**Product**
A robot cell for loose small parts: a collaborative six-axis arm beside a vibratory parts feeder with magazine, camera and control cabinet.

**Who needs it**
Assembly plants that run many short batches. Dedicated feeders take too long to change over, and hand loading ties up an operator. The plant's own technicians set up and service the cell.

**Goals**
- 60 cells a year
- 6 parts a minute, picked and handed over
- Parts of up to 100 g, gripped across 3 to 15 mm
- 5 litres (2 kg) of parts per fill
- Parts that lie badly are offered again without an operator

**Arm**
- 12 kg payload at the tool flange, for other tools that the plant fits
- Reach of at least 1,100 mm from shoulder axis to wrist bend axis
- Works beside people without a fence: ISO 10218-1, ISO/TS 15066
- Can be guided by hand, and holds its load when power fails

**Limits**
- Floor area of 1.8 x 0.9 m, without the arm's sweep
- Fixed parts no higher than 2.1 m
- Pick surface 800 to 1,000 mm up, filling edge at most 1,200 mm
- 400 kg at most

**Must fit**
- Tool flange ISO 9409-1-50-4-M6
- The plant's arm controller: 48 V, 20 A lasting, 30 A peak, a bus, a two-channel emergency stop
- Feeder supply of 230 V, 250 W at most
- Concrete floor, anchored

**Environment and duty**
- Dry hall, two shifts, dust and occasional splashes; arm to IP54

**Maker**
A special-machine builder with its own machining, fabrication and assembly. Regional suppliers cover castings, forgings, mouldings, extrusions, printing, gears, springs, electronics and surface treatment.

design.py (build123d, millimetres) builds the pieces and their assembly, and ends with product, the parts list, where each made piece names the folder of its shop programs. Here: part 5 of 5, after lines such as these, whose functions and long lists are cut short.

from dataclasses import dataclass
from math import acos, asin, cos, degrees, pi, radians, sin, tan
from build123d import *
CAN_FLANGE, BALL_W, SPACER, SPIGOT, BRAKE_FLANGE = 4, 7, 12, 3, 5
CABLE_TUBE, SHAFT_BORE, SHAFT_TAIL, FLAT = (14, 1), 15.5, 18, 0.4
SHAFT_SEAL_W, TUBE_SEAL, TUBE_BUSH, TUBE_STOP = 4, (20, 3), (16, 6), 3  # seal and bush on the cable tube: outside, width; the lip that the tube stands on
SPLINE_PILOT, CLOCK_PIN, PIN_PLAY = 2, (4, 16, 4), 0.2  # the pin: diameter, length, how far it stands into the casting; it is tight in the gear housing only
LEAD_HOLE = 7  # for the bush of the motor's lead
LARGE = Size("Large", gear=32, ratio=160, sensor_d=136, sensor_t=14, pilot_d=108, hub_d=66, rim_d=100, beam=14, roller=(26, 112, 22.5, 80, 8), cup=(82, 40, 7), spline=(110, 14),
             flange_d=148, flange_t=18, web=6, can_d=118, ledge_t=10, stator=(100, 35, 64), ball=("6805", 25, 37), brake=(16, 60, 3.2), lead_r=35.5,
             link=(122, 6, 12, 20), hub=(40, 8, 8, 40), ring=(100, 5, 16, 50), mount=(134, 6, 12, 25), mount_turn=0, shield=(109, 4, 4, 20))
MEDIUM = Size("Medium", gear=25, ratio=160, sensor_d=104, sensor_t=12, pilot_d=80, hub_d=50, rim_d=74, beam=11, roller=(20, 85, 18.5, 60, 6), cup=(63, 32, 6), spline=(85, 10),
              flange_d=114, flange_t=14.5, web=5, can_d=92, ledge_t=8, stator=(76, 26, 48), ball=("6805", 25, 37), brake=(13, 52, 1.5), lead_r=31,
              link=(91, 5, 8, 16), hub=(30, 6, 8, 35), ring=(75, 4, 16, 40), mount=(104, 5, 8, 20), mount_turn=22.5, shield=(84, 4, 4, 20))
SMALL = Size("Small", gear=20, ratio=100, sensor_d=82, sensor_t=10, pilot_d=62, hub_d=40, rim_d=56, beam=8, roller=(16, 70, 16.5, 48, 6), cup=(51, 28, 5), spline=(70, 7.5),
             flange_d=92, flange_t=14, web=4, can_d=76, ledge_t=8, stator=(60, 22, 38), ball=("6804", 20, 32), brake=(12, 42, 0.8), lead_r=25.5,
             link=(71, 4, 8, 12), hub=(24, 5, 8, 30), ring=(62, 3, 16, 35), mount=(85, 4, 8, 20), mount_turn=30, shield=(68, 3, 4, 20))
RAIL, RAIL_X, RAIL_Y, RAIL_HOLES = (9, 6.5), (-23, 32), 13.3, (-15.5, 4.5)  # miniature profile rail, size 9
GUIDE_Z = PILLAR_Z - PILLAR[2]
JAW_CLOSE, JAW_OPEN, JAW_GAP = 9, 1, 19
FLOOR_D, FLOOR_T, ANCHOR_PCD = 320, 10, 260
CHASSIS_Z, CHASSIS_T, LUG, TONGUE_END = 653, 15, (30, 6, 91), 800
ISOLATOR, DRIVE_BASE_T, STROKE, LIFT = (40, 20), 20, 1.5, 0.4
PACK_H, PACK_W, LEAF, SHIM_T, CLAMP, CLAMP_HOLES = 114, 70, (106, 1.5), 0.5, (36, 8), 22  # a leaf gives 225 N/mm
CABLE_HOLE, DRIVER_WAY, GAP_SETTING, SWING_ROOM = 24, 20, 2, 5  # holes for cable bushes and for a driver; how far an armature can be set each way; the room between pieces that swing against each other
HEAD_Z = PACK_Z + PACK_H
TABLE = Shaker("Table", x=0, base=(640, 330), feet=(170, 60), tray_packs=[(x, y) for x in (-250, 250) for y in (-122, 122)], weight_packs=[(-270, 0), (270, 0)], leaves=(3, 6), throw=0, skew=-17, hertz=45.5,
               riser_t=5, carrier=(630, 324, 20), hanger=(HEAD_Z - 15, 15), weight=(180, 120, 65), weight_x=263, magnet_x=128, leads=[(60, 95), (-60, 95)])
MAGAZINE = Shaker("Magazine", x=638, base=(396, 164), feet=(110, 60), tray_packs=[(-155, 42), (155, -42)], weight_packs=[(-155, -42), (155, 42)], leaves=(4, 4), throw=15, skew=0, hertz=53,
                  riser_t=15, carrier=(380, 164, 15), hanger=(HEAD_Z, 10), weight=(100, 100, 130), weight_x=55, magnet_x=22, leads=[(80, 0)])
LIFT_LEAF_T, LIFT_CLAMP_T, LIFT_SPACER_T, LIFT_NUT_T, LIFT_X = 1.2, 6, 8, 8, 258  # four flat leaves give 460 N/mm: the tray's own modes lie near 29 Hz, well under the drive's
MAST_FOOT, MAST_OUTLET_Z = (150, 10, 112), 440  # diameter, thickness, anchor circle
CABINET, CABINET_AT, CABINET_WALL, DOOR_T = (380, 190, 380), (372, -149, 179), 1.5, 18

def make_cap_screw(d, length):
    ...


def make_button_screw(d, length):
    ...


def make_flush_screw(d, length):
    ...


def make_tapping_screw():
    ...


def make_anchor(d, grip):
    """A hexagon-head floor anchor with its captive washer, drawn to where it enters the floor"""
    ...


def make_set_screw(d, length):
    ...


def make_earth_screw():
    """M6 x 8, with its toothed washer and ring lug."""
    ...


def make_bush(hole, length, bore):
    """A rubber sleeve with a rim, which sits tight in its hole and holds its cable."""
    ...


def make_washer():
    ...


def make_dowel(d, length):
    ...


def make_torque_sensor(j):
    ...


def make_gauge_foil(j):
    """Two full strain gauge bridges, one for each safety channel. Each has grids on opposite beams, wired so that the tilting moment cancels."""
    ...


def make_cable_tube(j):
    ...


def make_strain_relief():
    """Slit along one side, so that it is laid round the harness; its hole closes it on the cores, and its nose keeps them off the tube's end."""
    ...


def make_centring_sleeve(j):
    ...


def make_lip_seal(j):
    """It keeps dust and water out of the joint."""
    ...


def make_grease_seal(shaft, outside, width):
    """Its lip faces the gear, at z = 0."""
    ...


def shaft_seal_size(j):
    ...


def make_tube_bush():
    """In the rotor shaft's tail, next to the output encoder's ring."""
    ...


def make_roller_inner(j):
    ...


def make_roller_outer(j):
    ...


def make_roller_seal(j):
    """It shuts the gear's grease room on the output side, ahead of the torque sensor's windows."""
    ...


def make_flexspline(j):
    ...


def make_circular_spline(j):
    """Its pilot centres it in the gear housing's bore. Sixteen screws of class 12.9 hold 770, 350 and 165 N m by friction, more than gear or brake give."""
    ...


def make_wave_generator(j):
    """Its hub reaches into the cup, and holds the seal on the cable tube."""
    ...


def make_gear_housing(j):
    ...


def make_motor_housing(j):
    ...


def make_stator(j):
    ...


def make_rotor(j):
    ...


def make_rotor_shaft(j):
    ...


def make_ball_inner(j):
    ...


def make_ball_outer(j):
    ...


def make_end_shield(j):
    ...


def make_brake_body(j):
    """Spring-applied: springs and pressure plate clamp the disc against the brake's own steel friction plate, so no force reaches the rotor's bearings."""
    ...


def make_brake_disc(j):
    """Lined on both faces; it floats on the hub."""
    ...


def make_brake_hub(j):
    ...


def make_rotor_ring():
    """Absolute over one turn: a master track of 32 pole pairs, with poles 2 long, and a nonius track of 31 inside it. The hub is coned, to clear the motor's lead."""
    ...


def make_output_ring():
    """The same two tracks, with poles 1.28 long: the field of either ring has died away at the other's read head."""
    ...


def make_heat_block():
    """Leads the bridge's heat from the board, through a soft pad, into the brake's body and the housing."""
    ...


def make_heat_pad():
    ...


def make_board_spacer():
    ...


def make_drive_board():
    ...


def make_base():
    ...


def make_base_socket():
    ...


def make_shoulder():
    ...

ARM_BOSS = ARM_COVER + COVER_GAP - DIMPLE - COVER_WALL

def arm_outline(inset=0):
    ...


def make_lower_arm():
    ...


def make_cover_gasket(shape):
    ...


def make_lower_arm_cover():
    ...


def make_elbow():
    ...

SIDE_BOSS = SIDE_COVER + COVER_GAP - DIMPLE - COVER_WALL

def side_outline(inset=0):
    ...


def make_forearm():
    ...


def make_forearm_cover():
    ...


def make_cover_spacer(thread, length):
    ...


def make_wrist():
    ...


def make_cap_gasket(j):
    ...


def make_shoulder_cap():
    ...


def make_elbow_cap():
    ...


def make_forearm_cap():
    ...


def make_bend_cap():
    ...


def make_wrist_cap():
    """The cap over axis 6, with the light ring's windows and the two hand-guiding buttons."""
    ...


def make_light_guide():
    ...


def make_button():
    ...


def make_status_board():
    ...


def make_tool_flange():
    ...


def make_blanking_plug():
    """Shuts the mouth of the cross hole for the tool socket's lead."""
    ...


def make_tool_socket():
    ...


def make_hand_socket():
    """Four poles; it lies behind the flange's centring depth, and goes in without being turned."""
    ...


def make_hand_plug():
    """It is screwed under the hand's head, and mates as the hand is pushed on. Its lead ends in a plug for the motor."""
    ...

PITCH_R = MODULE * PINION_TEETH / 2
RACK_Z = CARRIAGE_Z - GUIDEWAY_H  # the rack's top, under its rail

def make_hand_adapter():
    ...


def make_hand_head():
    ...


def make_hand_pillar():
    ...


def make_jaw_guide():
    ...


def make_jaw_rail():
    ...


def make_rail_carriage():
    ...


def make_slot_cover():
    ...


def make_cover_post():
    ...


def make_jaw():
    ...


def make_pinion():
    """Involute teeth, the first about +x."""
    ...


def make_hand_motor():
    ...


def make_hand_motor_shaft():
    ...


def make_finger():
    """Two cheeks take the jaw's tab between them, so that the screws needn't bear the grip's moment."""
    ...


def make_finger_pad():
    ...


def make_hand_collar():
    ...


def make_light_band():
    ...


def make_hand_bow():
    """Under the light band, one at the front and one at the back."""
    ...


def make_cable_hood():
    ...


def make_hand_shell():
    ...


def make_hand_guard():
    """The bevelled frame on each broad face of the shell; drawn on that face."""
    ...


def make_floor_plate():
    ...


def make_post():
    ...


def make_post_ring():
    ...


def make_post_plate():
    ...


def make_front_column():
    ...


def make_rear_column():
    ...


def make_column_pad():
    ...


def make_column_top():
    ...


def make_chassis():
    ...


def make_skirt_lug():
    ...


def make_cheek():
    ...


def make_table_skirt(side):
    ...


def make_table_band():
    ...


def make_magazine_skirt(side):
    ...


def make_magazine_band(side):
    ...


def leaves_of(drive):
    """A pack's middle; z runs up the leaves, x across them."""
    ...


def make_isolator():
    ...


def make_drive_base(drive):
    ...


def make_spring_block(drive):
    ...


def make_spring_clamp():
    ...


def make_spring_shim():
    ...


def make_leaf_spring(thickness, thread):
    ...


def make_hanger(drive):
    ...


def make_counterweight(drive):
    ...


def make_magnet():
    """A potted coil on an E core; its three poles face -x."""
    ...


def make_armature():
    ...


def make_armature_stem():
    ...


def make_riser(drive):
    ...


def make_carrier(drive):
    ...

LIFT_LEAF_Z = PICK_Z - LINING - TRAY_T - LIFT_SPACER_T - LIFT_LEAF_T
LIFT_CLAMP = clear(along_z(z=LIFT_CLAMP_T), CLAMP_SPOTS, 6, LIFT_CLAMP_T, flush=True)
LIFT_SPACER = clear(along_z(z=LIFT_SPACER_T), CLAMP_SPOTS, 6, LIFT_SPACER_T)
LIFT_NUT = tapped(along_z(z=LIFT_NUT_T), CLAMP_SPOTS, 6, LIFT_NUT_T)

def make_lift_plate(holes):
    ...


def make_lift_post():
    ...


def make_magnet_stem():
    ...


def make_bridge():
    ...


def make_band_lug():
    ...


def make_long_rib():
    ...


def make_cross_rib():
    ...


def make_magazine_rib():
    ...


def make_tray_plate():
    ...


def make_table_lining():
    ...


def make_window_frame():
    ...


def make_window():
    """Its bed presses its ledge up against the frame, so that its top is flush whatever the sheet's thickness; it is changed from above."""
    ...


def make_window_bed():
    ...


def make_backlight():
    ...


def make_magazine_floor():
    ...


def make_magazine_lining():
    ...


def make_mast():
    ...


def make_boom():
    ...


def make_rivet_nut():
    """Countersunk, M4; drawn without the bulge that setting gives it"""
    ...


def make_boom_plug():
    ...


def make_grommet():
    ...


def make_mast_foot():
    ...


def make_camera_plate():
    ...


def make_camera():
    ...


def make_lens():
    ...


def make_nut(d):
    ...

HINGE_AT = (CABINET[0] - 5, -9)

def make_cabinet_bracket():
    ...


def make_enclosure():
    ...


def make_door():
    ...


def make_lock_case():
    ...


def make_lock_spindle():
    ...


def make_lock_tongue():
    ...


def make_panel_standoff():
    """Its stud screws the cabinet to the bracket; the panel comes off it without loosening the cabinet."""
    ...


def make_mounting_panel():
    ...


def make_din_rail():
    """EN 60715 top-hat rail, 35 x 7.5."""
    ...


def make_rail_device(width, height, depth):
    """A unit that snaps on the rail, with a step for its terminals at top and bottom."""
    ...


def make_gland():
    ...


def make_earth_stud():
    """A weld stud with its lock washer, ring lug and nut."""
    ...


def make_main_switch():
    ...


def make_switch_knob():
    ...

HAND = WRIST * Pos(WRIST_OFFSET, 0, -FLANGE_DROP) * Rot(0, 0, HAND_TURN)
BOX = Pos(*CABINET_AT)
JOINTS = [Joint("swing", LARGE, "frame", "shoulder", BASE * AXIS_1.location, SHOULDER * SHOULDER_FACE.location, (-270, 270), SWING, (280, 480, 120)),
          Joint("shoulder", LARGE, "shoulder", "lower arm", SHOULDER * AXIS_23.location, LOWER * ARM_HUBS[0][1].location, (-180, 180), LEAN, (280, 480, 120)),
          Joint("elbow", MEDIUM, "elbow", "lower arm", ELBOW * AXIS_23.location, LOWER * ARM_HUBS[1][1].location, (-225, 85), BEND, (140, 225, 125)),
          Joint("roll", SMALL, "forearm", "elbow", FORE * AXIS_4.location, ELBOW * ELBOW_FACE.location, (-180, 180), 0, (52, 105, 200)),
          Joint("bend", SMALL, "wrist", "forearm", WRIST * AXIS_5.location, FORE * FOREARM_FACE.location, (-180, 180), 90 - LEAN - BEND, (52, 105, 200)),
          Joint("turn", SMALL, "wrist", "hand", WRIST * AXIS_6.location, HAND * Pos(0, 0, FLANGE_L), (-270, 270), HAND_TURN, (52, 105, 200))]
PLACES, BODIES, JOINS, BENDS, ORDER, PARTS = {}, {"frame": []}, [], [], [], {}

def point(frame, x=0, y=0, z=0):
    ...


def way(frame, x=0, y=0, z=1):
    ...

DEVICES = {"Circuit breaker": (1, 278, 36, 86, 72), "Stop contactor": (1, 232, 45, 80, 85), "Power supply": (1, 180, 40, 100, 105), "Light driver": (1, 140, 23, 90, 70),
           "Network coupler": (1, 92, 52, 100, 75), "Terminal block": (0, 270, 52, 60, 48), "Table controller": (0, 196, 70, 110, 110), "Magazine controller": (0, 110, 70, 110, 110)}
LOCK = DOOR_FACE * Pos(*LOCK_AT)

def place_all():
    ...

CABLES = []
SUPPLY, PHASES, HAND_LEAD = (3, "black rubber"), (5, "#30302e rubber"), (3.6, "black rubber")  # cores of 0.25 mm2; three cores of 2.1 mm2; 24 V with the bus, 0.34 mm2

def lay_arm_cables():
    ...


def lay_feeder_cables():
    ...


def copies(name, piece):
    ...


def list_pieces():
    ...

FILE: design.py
def list_motion():
    joints, couples, drives = [], [], []
    # The ranges are the arm's own; in this cell its controller must also keep it off the columns, the table and the mast, and the fingers off the forearm.
    for a, sense in zip(JOINTS, (-1, 1, 1, 1, -1, 1)):
        on, moves = (a.link, a.housing) if a.name in ("elbow", "roll", "bend") else (a.housing, a.link)
        line = {"type": "hinge", "at": list(point(a.fixed)), "axis": way(a.fixed, z=sense)}
        parts = PARTS[a.name]
        joints += [{"name": a.name, "on": on, "moves": moves, **line, "range": [v - a.pose for v in a.span]}, {"name": a.rotor, "on": a.housing, "moves": a.rotor, **line}]
        couples.append({"follows": a.rotor, "drive": a.name, "ratio": -a.size.ratio if on == a.housing else a.size.ratio, "between": [parts["wave"], parts["cup"]], "unit": True})
        drives.append({"joint": a.name, "by": [parts["stator"], parts["rotor"]], "rated": a.rating[0], "peak": a.rating[1], "speed": a.rating[2], "brake": True})
    per_degree = radians(PITCH_R)
    joints.append({"name": "grip", "type": "hinge", "on": "hand", "moves": "pinion", "at": list(point(HAND, z=GUIDE_Z)), "axis": way(HAND), "range": [-JAW_OPEN / per_degree, JAW_CLOSE / per_degree]})
    drives.append({"joint": "grip", "by": ["Hand motor-1", "Hand motor shaft-1"], "rated": 0.9, "peak": 1.6, "speed": 320, "brake": True})
    for k, (body, side) in enumerate((("right jaw", -1), ("left jaw", 1))):
        joints.append({"name": body, "type": "slide", "on": "hand", "moves": body, "at": list(point(HAND, 0, -side * RAIL_Y, RACK_Z + RAIL[1] / 2)), "axis": way(HAND, side, 0, 0), "range": [-JAW_OPEN, JAW_CLOSE]})
        couples.append({"follows": body, "drive": "grip", "ratio": per_degree, "between": [f"Jaw-{k + 1}", "Pinion-1"]})
    # At the full stroke the table's tray rises with 1.7 g and the magazine's with 2.2. The table runs toward -x until the camera finds a free part; then back, so that what was left crosses the window again.
    swings = [("table", "frame", "table carrier", TABLE, STROKE), ("lift", "table carrier", "table", TABLE, LIFT), ("magazine", "frame", "magazine", MAGAZINE, STROKE)]
    for name, on, moves, drive, stroke in swings:
        at, axis = ([0, 0, LIFT_LEAF_Z], [0, 0, 1]) if name == "lift" else ([drive.x, 0, HEAD_Z], way(Rot(0, 0, drive.skew) * leaves_of(drive), -1, 0, 0))
        joints.append({"name": name, "type": "slide", "on": on, "moves": moves, "at": at, "axis": axis, "range": [-stroke / 2, stroke / 2]})
        drives.append({"joint": name, "by": [PARTS[name]["magnet"], PARTS[name]["armature"]], "rated": 300, "peak": 300, "speed": round(pi * stroke * drive.hertz)})
    joints += [{"name": "door", "type": "hinge", "on": "frame", "moves": "door", "at": list(point(BOX, *HINGE_AT, CABINET[2] / 2)), "axis": [0, 0, 1], "range": [0, 100], "after": {"lock": 90}, "holds_by": "hand"},
               {"name": "lock", "type": "hinge", "on": "door", "moves": "lock", "at": list(point(LOCK)), "axis": way(LOCK), "range": [0, 90], "holds_by": ["Lock spindle-1", "Lock case-1"]}]
    return joints, couples, drives


FILL = [{"move": {"magazine": side * STROKE / 2}, "seconds": 0.08} for side in (1, -1, 0)]
FEED, BRING_BACK = [[{"move": {"table": side * STROKE / 2, "lift": phase * side * LIFT / 2}, "seconds": 0.08} for side in (1, -1, 0)] for phase in (1, -1)]
OVER_WINDOW = {"swing": 18.5, "shoulder": 16, "elbow": -13.5, "bend": -2.5, "turn": 50}
ON_WINDOW = {"shoulder": 21, "elbow": -7.5, "bend": -13.5}
HANDING_OVER = {"swing": -70, "shoulder": 30, "elbow": -25, "roll": 60, "bend": -55, "turn": -90}
AT_REST = dict.fromkeys(HANDING_OVER, 0)

if __name__ == "__main__":
    place_all()
    lay_arm_cables()
    lay_feeder_cables()
    assembly = Compound(children=[
        *copies("Floor plate", make_floor_plate()),  # Floor plate
        *copies("Front column", make_front_column()),  # Front column
        *copies("Column top", make_column_top()),  # Column top
        *copies("Floor anchor M12", make_anchor(12, FLOOR_T)),  # Floor anchor M12
        *copies("Rear column", make_rear_column()),  # Rear column
        *copies("Column pad", make_column_pad()),  # Column pad
        *copies("Chassis", make_chassis()),  # Chassis
        *copies("Skirt lug", make_skirt_lug()),  # Skirt lug
        *copies("Cheek", make_cheek()),  # Cheek
        *copies("Cable bush", make_bush(CABLE_HOLE, CHASSIS_T, 6.1)),  # Cable bush
        *copies("Earth screw", make_earth_screw()),  # Earth screw
        *copies("Cross rib", make_cross_rib()),  # Cross rib
        *copies("Long rib", make_long_rib()),  # Long rib
        *copies("Isolator", make_isolator()),  # Isolator
        *copies("Spring block", make_spring_block(MAGAZINE)),  # Spring block
        *copies("Upright spring block", make_spring_block(TABLE)),  # Upright spring block
        *copies("Leaf spring", make_leaf_spring(LEAF[1], 8)),  # Leaf spring
        *copies("Spring shim", make_spring_shim()),  # Spring shim
        *copies("Spring clamp", make_spring_clamp()),  # Spring clamp
        *copies("Table drive base", make_drive_base(TABLE)),  # Table drive base
        *copies("Table counterweight", make_counterweight(TABLE)),  # Table counterweight
        *copies("Drive magnet", make_magnet()),  # Drive magnet
        *copies("Table hanger", make_hanger(TABLE)),  # Table hanger
        *copies("Table riser", make_riser(TABLE)),  # Table riser
        *copies("Magazine riser", make_riser(MAGAZINE)),  # Magazine riser
        *copies("Lift leaf spring", make_leaf_spring(LIFT_LEAF_T, 6)),  # Lift leaf spring
        *copies("Lift post", make_lift_post()),  # Lift post
        *copies("Lift clamp", make_lift_plate(LIFT_CLAMP)),  # Lift clamp
        *copies("Lift spacer", make_lift_plate(LIFT_SPACER)),  # Lift spacer
        *copies("Lift nut plate", make_lift_plate(LIFT_NUT)),  # Lift nut plate
        *copies("Magnet stem", make_magnet_stem()),  # Magnet stem
        *copies("Armature bridge", make_bridge()),  # Armature bridge
        *copies("Band lug", make_band_lug()),  # Band lug
        *copies("Table carrier", make_carrier(TABLE)),  # Table carrier
        *copies("Armature", make_armature()),  # Armature
        *copies("Armature stem", make_armature_stem()),  # Armature stem
        *copies("Washer M8", make_washer()),  # Washer M8
        *copies("Tray plate", make_tray_plate()),  # Tray plate
        *copies("Backlight", make_backlight()),  # Backlight
        *copies("Window", make_window()),  # Window
        *copies("Window bed", make_window_bed()),  # Window bed
        *copies("Table lining", make_table_lining()),  # Table lining
        *copies("Window frame", make_window_frame()),  # Window frame
        *copies("Table skirt near", make_table_skirt(-1)),  # Table skirt near

        *copies("Table skirt far", make_table_skirt(1)),  # Table skirt far
        *copies("Table band", make_table_band()),  # Table band
        *copies("Magazine rib", make_magazine_rib()),  # Magazine rib
        *copies("Magazine drive base", make_drive_base(MAGAZINE)),  # Magazine drive base
        *copies("Magazine counterweight", make_counterweight(MAGAZINE)),  # Magazine counterweight
        *copies("Magazine hanger", make_hanger(MAGAZINE)),  # Magazine hanger
        *copies("Magazine carrier", make_carrier(MAGAZINE)),  # Magazine carrier
        *copies("Magazine floor", make_magazine_floor()),  # Magazine floor
        *copies("Magazine lining", make_magazine_lining()),  # Magazine lining
        *copies("Magazine skirt near", make_magazine_skirt(-1)),  # Magazine skirt near
        *copies("Magazine skirt far", make_magazine_skirt(1)),  # Magazine skirt far
        *copies("Magazine band near", make_magazine_band(-1)),  # Magazine band near
        *copies("Magazine band far", make_magazine_band(1)),  # Magazine band far
        *copies("Enclosure", make_enclosure()),  # Enclosure
        *copies("Door", make_door()),  # Door
        *copies("Lock case", make_lock_case()),  # Lock case
        *copies("Lock spindle", make_lock_spindle()),  # Lock spindle
        *copies("Lock tongue", make_lock_tongue()),  # Lock tongue
        *copies("Earth stud", make_earth_stud()),  # Earth stud
        *copies("Cable gland", make_gland()),  # Cable gland
        *copies("Gland nut", make_nut(16)),  # Gland nut
        *copies("Main switch", make_main_switch()),  # Main switch
        *copies("Switch knob", make_switch_knob()),  # Switch knob
        *copies("Mounting panel", make_mounting_panel()),  # Mounting panel
        *copies("Rail", make_din_rail()),  # Rail
        *copies("Circuit breaker", make_rail_device(*DEVICES["Circuit breaker"][2:])),  # Circuit breaker
        *copies("Stop contactor", make_rail_device(*DEVICES["Stop contactor"][2:])),  # Stop contactor
        *copies("Power supply", make_rail_device(*DEVICES["Power supply"][2:])),  # Power supply
        *copies("Light driver", make_rail_device(*DEVICES["Light driver"][2:])),  # Light driver
        *copies("Network coupler", make_rail_device(*DEVICES["Network coupler"][2:])),  # Network coupler
        *copies("Terminal block", make_rail_device(*DEVICES["Terminal block"][2:])),  # Terminal block
        *copies("Table controller", make_rail_device(*DEVICES["Table controller"][2:])),  # Table controller
        *copies("Magazine controller", make_rail_device(*DEVICES["Magazine controller"][2:])),  # Magazine controller
        *copies("Panel standoff", make_panel_standoff()),  # Panel standoff
        *copies("Lock nut", make_nut(22)),  # Lock nut
        *copies("Cabinet bracket", make_cabinet_bracket()),  # Cabinet bracket
        *copies("Mast foot", make_mast_foot()),  # Mast foot
        *copies("Mast", make_mast()),  # Mast
        *copies("Boom", make_boom()),  # Boom
        *copies("Boom plug", make_boom_plug()),  # Boom plug
        *copies("Grommet", make_grommet()),  # Grommet
        *copies("Rivet nut", make_rivet_nut()),  # Rivet nut
        *copies("Floor anchor M8", make_anchor(8, MAST_FOOT[1])),  # Floor anchor M8
        *copies("Camera plate", make_camera_plate()),  # Camera plate
        *copies("Camera", make_camera()),  # Camera
        *copies("Lens", make_lens()),  # Lens
        *copies("Arm floor plate", make_floor_plate()),  # Arm floor plate
        *copies("Arm column", make_post()),  # Arm column
        *copies("Arm column ring", make_post_ring()),  # Arm column ring
        *copies("Arm column plate", make_post_plate()),  # Arm column plate
        *copies("Large torque sensor", make_torque_sensor(LARGE)),  # Large torque sensor
        *copies("Large gauge foil", make_gauge_foil(LARGE)),  # Large gauge foil
        *copies("Large cable tube", make_cable_tube(LARGE)),  # Large cable tube
        *copies("Large roller bearing inner ring", make_roller_inner(LARGE)),  # Large roller bearing inner ring
        *copies("Large flexspline", make_flexspline(LARGE)),  # Large flexspline
        *copies("Large roller bearing outer ring", make_roller_outer(LARGE)),  # Large roller bearing outer ring
        *copies("Large roller bearing seal", make_roller_seal(LARGE)),  # Large roller bearing seal
        *copies("Large gear housing", make_gear_housing(LARGE)),  # Large gear housing
        *copies("Large circular spline", make_circular_spline(LARGE)),  # Large circular spline
        *copies("Large lip seal", make_lip_seal(LARGE)),  # Large lip seal
        *copies("Large motor housing", make_motor_housing(LARGE)),  # Large motor housing
        *copies("Large motor stator", make_stator(LARGE)),  # Large motor stator
        *copies("Large end shield", make_end_shield(LARGE)),  # Large end shield
        *copies("Large brake body", make_brake_body(LARGE)),  # Large brake body
        *copies("Large rotor shaft", make_rotor_shaft(LARGE)),  # Large rotor shaft
        *copies("Large motor rotor", make_rotor(LARGE)),  # Large motor rotor
        *copies("Large wave generator", make_wave_generator(LARGE)),  # Large wave generator
        *copies("Large brake disc", make_brake_disc(LARGE)),  # Large brake disc
        *copies("Large brake hub", make_brake_hub(LARGE)),  # Large brake hub
        *copies("Large centring sleeve", make_centring_sleeve(LARGE)),  # Large centring sleeve
        *copies("Bearing 6805 inner ring", make_ball_inner(LARGE)),  # Bearing 6805 inner ring
        *copies("Bearing 6805 outer ring", make_ball_outer(LARGE)),  # Bearing 6805 outer ring
        *copies("Motor lead bush", make_bush(LEAD_HOLE, BALL_W + 2, PHASES[0] + 0.1)),  # Motor lead bush
        *copies("Rotor encoder ring", make_rotor_ring()),  # Rotor encoder ring
        *copies("Output encoder ring", make_output_ring()),  # Output encoder ring
        *copies("Board spacer", make_board_spacer()),  # Board spacer
        *copies("Drive board", make_drive_board()),  # Drive board
        *copies("Shaft seal 25", make_grease_seal(*shaft_seal_size(LARGE))),  # Shaft seal 25
        *copies("Shaft seal 20", make_grease_seal(*shaft_seal_size(SMALL))),  # Shaft seal 20
        *copies("Tube seal", make_grease_seal(CABLE_TUBE[0], *TUBE_SEAL)),  # Tube seal
        *copies("Tube bush", make_tube_bush()),  # Tube bush
        *copies("Strain relief", make_strain_relief()),  # Strain relief
        *copies("Dowel 4x16", make_dowel(*CLOCK_PIN[:2])),  # Dowel 4x16
        *copies("Heat block", make_heat_block()),  # Heat block
        *copies("Thermal pad", make_heat_pad()),  # Thermal pad
        *copies("Medium torque sensor", make_torque_sensor(MEDIUM)),  # Medium torque sensor
        *copies("Medium gauge foil", make_gauge_foil(MEDIUM)),  # Medium gauge foil
        *copies("Medium cable tube", make_cable_tube(MEDIUM)),  # Medium cable tube
        *copies("Medium roller bearing inner ring", make_roller_inner(MEDIUM)),  # Medium roller bearing inner ring
        *copies("Medium flexspline", make_flexspline(MEDIUM)),  # Medium flexspline
        *copies("Medium roller bearing outer ring", make_roller_outer(MEDIUM)),  # Medium roller bearing outer ring
        *copies("Medium roller bearing seal", make_roller_seal(MEDIUM)),  # Medium roller bearing seal
        *copies("Medium gear housing", make_gear_housing(MEDIUM)),  # Medium gear housing
        *copies("Medium circular spline", make_circular_spline(MEDIUM)),  # Medium circular spline
        *copies("Medium lip seal", make_lip_seal(MEDIUM)),  # Medium lip seal
        *copies("Medium motor housing", make_motor_housing(MEDIUM)),  # Medium motor housing
        *copies("Medium motor stator", make_stator(MEDIUM)),  # Medium motor stator
        *copies("Medium end shield", make_end_shield(MEDIUM)),  # Medium end shield
        *copies("Medium brake body", make_brake_body(MEDIUM)),  # Medium brake body
        *copies("Medium rotor shaft", make_rotor_shaft(MEDIUM)),  # Medium rotor shaft
        *copies("Medium motor rotor", make_rotor(MEDIUM)),  # Medium motor rotor
        *copies("Medium wave generator", make_wave_generator(MEDIUM)),  # Medium wave generator
        *copies("Medium brake disc", make_brake_disc(MEDIUM)),  # Medium brake disc
        *copies("Medium brake hub", make_brake_hub(MEDIUM)),  # Medium brake hub
        *copies("Medium centring sleeve", make_centring_sleeve(MEDIUM)),  # Medium centring sleeve
        *copies("Small torque sensor", make_torque_sensor(SMALL)),  # Small torque sensor
        *copies("Small gauge foil", make_gauge_foil(SMALL)),  # Small gauge foil
        *copies("Small cable tube", make_cable_tube(SMALL)),  # Small cable tube
        *copies("Small roller bearing inner ring", make_roller_inner(SMALL)),  # Small roller bearing inner ring
        *copies("Small flexspline", make_flexspline(SMALL)),  # Small flexspline
        *copies("Small roller bearing outer ring", make_roller_outer(SMALL)),  # Small roller bearing outer ring
        *copies("Small roller bearing seal", make_roller_seal(SMALL)),  # Small roller bearing seal
        *copies("Small gear housing", make_gear_housing(SMALL)),  # Small gear housing
        *copies("Small circular spline", make_circular_spline(SMALL)),  # Small circular spline
        *copies("Small lip seal", make_lip_seal(SMALL)),  # Small lip seal
        *copies("Small motor housing", make_motor_housing(SMALL)),  # Small motor housing
        *copies("Small motor stator", make_stator(SMALL)),  # Small motor stator
        *copies("Small end shield", make_end_shield(SMALL)),  # Small end shield
        *copies("Small brake body", make_brake_body(SMALL)),  # Small brake body
        *copies("Small rotor shaft", make_rotor_shaft(SMALL)),  # Small rotor shaft
        *copies("Small motor rotor", make_rotor(SMALL)),  # Small motor rotor
        *copies("Small wave generator", make_wave_generator(SMALL)),  # Small wave generator
        *copies("Small brake disc", make_brake_disc(SMALL)),  # Small brake disc
        *copies("Small brake hub", make_brake_hub(SMALL)),  # Small brake hub
        *copies("Small centring sleeve", make_centring_sleeve(SMALL)),  # Small centring sleeve
        *copies("Bearing 6804 inner ring", make_ball_inner(SMALL)),  # Bearing 6804 inner ring
        *copies("Bearing 6804 outer ring", make_ball_outer(SMALL)),  # Bearing 6804 outer ring
        *copies("Base", make_base()),  # Base
        *copies("Shoulder", make_shoulder()),  # Shoulder
        *copies("Lower arm", make_lower_arm()),  # Lower arm
        *copies("Elbow", make_elbow()),  # Elbow
        *copies("Forearm", make_forearm()),  # Forearm
        *copies("Wrist", make_wrist()),  # Wrist
        *copies("Tool flange", make_tool_flange()),  # Tool flange
        *copies("Tool socket", make_tool_socket()),  # Tool socket
        *copies("Blanking plug", make_blanking_plug()),  # Blanking plug
        *copies("Wrist cap", make_wrist_cap()),  # Wrist cap
        *copies("Light guide", make_light_guide()),  # Light guide
        *copies("Guiding button", make_button()),  # Guiding button
        *copies("Status board", make_status_board()),  # Status board
        *copies("Small cap gasket", make_cap_gasket(SMALL)),  # Small cap gasket
        *copies("Forearm cover spacer", make_cover_spacer(4, SIDE_BOSS)),  # Forearm cover spacer
        *copies("Forearm cap", make_forearm_cap()),  # Forearm cap
        *copies("Bend cap", make_bend_cap()),  # Bend cap
        *copies("Forearm gasket", make_cover_gasket(side_outline)),  # Forearm gasket
        *copies("Forearm cover", make_forearm_cover()),  # Forearm cover
        *copies("Medium cap gasket", make_cap_gasket(MEDIUM)),  # Medium cap gasket
        *copies("Elbow cap", make_elbow_cap()),  # Elbow cap
        *copies("Hand adapter", make_hand_adapter()),  # Hand adapter
        *copies("Dowel 6x12", make_dowel(6, 12)),  # Dowel 6x12
        *copies("Hand pillar", make_hand_pillar()),  # Hand pillar
        *copies("Jaw guide", make_jaw_guide()),  # Jaw guide
        *copies("Hand motor", make_hand_motor()),  # Hand motor
        *copies("Hand motor shaft", make_hand_motor_shaft()),  # Hand motor shaft
        *copies("Pinion", make_pinion()),  # Pinion
        *copies("Slot cover", make_slot_cover()),  # Slot cover
        *copies("Hand collar", make_hand_collar()),  # Hand collar
        *copies("Hand light band", make_light_band()),  # Hand light band
        *copies("Cable hood", make_cable_hood()),  # Cable hood
        *copies("Hand shell", make_hand_shell()),  # Hand shell
        *copies("Hand guard", make_hand_guard()),  # Hand guard
        *copies("Hand bow", make_hand_bow()),  # Hand bow
        *copies("Jaw", make_jaw()),  # Jaw
        *copies("Jaw rail", make_jaw_rail()),  # Jaw rail
        *copies("Rail carriage", make_rail_carriage()),  # Rail carriage
        *copies("Cover post", make_cover_post()),  # Cover post
        *copies("Hand head", make_hand_head()),  # Hand head
        *copies("Hand plug", make_hand_plug()),  # Hand plug
        *copies("Hand socket", make_hand_socket()),  # Hand socket
        *copies("Finger", make_finger()),  # Finger
        *copies("Finger pad", make_finger_pad()),  # Finger pad
        *copies("Base socket", make_base_socket()),  # Base socket
        *copies("Large cap gasket", make_cap_gasket(LARGE)),  # Large cap gasket
        *copies("Shoulder cap", make_shoulder_cap()),  # Shoulder cap
        *copies("Lower arm gasket", make_cover_gasket(arm_outline)),  # Lower arm gasket
        *copies("Arm cover spacer", make_cover_spacer(5, ARM_BOSS)),  # Arm cover spacer
        *copies("Lower arm cover", make_lower_arm_cover()),  # Lower arm cover
        *copies("Button screw M3x8", make_button_screw(3, 8)),  # Button screw M3x8
        *copies("Button screw M4x20", make_button_screw(4, 20)),  # Button screw M4x20
        *copies("Cap screw M10x25", make_cap_screw(10, 25)),  # Cap screw M10x25
        *copies("Cap screw M2.5x10", make_cap_screw(2.5, 10)),  # Cap screw M2.5x10
        *copies("Cap screw M3x8", make_cap_screw(3, 8)),  # Cap screw M3x8
        *copies("Cap screw M3x10", make_cap_screw(3, 10)),  # Cap screw M3x10
        *copies("Cap screw M3x12", make_cap_screw(3, 12)),  # Cap screw M3x12
        *copies("Cap screw M3x20", make_cap_screw(3, 20)),  # Cap screw M3x20
        *copies("Cap screw M3x35", make_cap_screw(3, 35)),  # Cap screw M3x35
        *copies("Cap screw M4x12", make_cap_screw(4, 12)),  # Cap screw M4x12
        *copies("Cap screw M4x16", make_cap_screw(4, 16)),  # Cap screw M4x16
        *copies("Cap screw M4x20", make_cap_screw(4, 20)),  # Cap screw M4x20
        *copies("Cap screw M4x40", make_cap_screw(4, 40)),  # Cap screw M4x40
        *copies("Cap screw M5x16", make_cap_screw(5, 16)),  # Cap screw M5x16
        *copies("Cap screw M5x20", make_cap_screw(5, 20)),  # Cap screw M5x20
        *copies("Cap screw M5x30", make_cap_screw(5, 30)),  # Cap screw M5x30
        *copies("Cap screw M5x50", make_cap_screw(5, 50)),  # Cap screw M5x50
        *copies("Cap screw M6x12", make_cap_screw(6, 12)),  # Cap screw M6x12
        *copies("Cap screw M6x16", make_cap_screw(6, 16)),  # Cap screw M6x16
        *copies("Cap screw M6x20", make_cap_screw(6, 20)),  # Cap screw M6x20
        *copies("Cap screw M6x25", make_cap_screw(6, 25)),  # Cap screw M6x25
        *copies("Cap screw M6x30", make_cap_screw(6, 30)),  # Cap screw M6x30
        *copies("Cap screw M6x35", make_cap_screw(6, 35)),  # Cap screw M6x35
        *copies("Cap screw M8x25", make_cap_screw(8, 25)),  # Cap screw M8x25
        *copies("Cap screw M8x30", make_cap_screw(8, 30)),  # Cap screw M8x30
        *copies("Cap screw M8x35", make_cap_screw(8, 35)),  # Cap screw M8x35
        *copies("Cap screw M8x40", make_cap_screw(8, 40)),  # Cap screw M8x40
        *copies("Cap screw M8x70", make_cap_screw(8, 70)),  # Cap screw M8x70
        *copies("Cover screw M5x25", make_button_screw(5, 25)),  # Cover screw M5x25
        *copies("Flush screw M3x8", make_flush_screw(3, 8)),  # Flush screw M3x8
        *copies("Flush screw M4x16", make_flush_screw(4, 16)),  # Flush screw M4x16
        *copies("Flush screw M5x16", make_flush_screw(5, 16)),  # Flush screw M5x16
        *copies("Flush screw M6x25", make_flush_screw(6, 25)),  # Flush screw M6x25
        *copies("Flush screw M6x30", make_flush_screw(6, 30)),  # Flush screw M6x30
        *copies("Flush screw M8x20", make_flush_screw(8, 20)),  # Flush screw M8x20
        *copies("Flush screw M8x25", make_flush_screw(8, 25)),  # Flush screw M8x25
        *copies("Foot screw M8x14", make_cap_screw(8, 14)),  # Foot screw M8x14
        *copies("Set screw M6x5", make_set_screw(6, 5)),  # Set screw M6x5
        *copies("Tapping screw 2.9x9.5", make_tapping_screw()),  # Tapping screw 2.9x9.5
        *copies("Thread lock button screw M10x20", make_button_screw(10, 20)),  # Thread lock button screw M10x20
        *copies("Thread lock button screw M4x6", make_button_screw(4, 6)),  # Thread lock button screw M4x6
        *copies("Thread lock button screw M6x10", make_button_screw(6, 10)),  # Thread lock button screw M6x10
        *copies("Thread lock cover screw M4x12", make_button_screw(4, 12)),  # Thread lock cover screw M4x12
    ])
    joints, couples, drives = list_motion()
    product = {
        "name": "robot arm with vibratory parts feeder cell",
        "yearly": 60,
        "pieces": list_pieces(),
        "bodies": BODIES,
        "joins": JOINS,
        "joints": joints,
        "couples": couples,
        "drives": drives,
        "bends": BENDS,
        "tools": [{"on": "Tool flange-1", "at": list(point(HAND)), "payload_kg": 12}],  # the arm's, at its flange; the hand is for small parts, and grips with 63 N a jaw (0.9 N m on two racks at 6.4, and 90%)
        # 48 V (20 A lasting, 30 A peak, fused at 30 A) and the bus come from the arm's controller by the base socket, and pass from drive board to drive board on screw terminals.
        #   The controller shares that power: no two of the large axes run at full torque and full speed at once. Each board feeds its motor (three-phase bridge; the large
        #   ones take 19 A at their rating and 32 A at their peak, as amplitudes) and its brake (24 V by pulse width, 0.5 A). From the 48 V it makes 12 V for the gate drivers,
        #   from that 5 V for its two read heads, and from that 3.3 V for the processors and the two torque bridges.
        # A second processor on each board reads the second torque bridge and the output encoder. It cuts the 12 V of all gate drivers, which takes the torque off, and opens the switch
        #   on the brake's plus side; the first processor opens the one on its minus side. Either drops the brake, and each processor reads back and tries what the other switches.
        # Both encoders give the angle within one turn at power-up. The brakes hold whenever the boards are off, so the whole turns of axes 1 and 6, stored at each stop, hold at the next start.
        # The status board takes 48 V through a 2 A fuse, and the bus, from the board of axis 6, reads the two guiding buttons, and makes 24 V, 1 A for its lights, the hand's socket and the tool socket.
        # 230 V, 1.1 A: inlet gland, terminals, main switch, breaker, then the stop contactor and the two vibration controllers. The table's feeds its drive magnet and its lift magnet,
        #   and sets the phase between them; the magazine's runs only while the table rests.
        # 24 V, 2.5 A from the cabinet's supply feeds the light driver (backlight) and the network coupler (camera, controllers' start and direction signals).
        # Earth: from the terminals to the cabinet's stud, and on to door and chassis; straps pass the rubber and the leaves to each drive base and tray; the magnets have it in their cords.
        # A protective stop holds the arm with its boards alive. The two-channel emergency stop of the arm's controller also cuts its 48 V, and comes in by the second gland to drop the stop contactor.
        "cables": CABLES,
        "order": ORDER,
        "show": [*FILL, *FEED, {"light": True, "seconds": 0.2}, {"move": OVER_WINDOW, "seconds": 0.9}, {"move": ON_WINDOW, "seconds": 0.5}, {"move": {"grip": 72}, "seconds": 0.3},
                 {"move": OVER_WINDOW, "seconds": 0.5}, {"move": HANDING_OVER, "seconds": 1.8}, {"move": {"grip": 0}, "seconds": 0.3}, {"move": AT_REST, "seconds": 1.6}, *BRING_BACK],
        "stands": False,
        "mounted": [f"{name}-{k + 1}" for name in ("Floor plate", "Arm floor plate", "Mast foot", "Floor anchor M12", "Floor anchor M8") for k in range(len(PLACES[name]))],
        "spec": {"grams": 323000, "volts": 230, "watts": 250},
    }
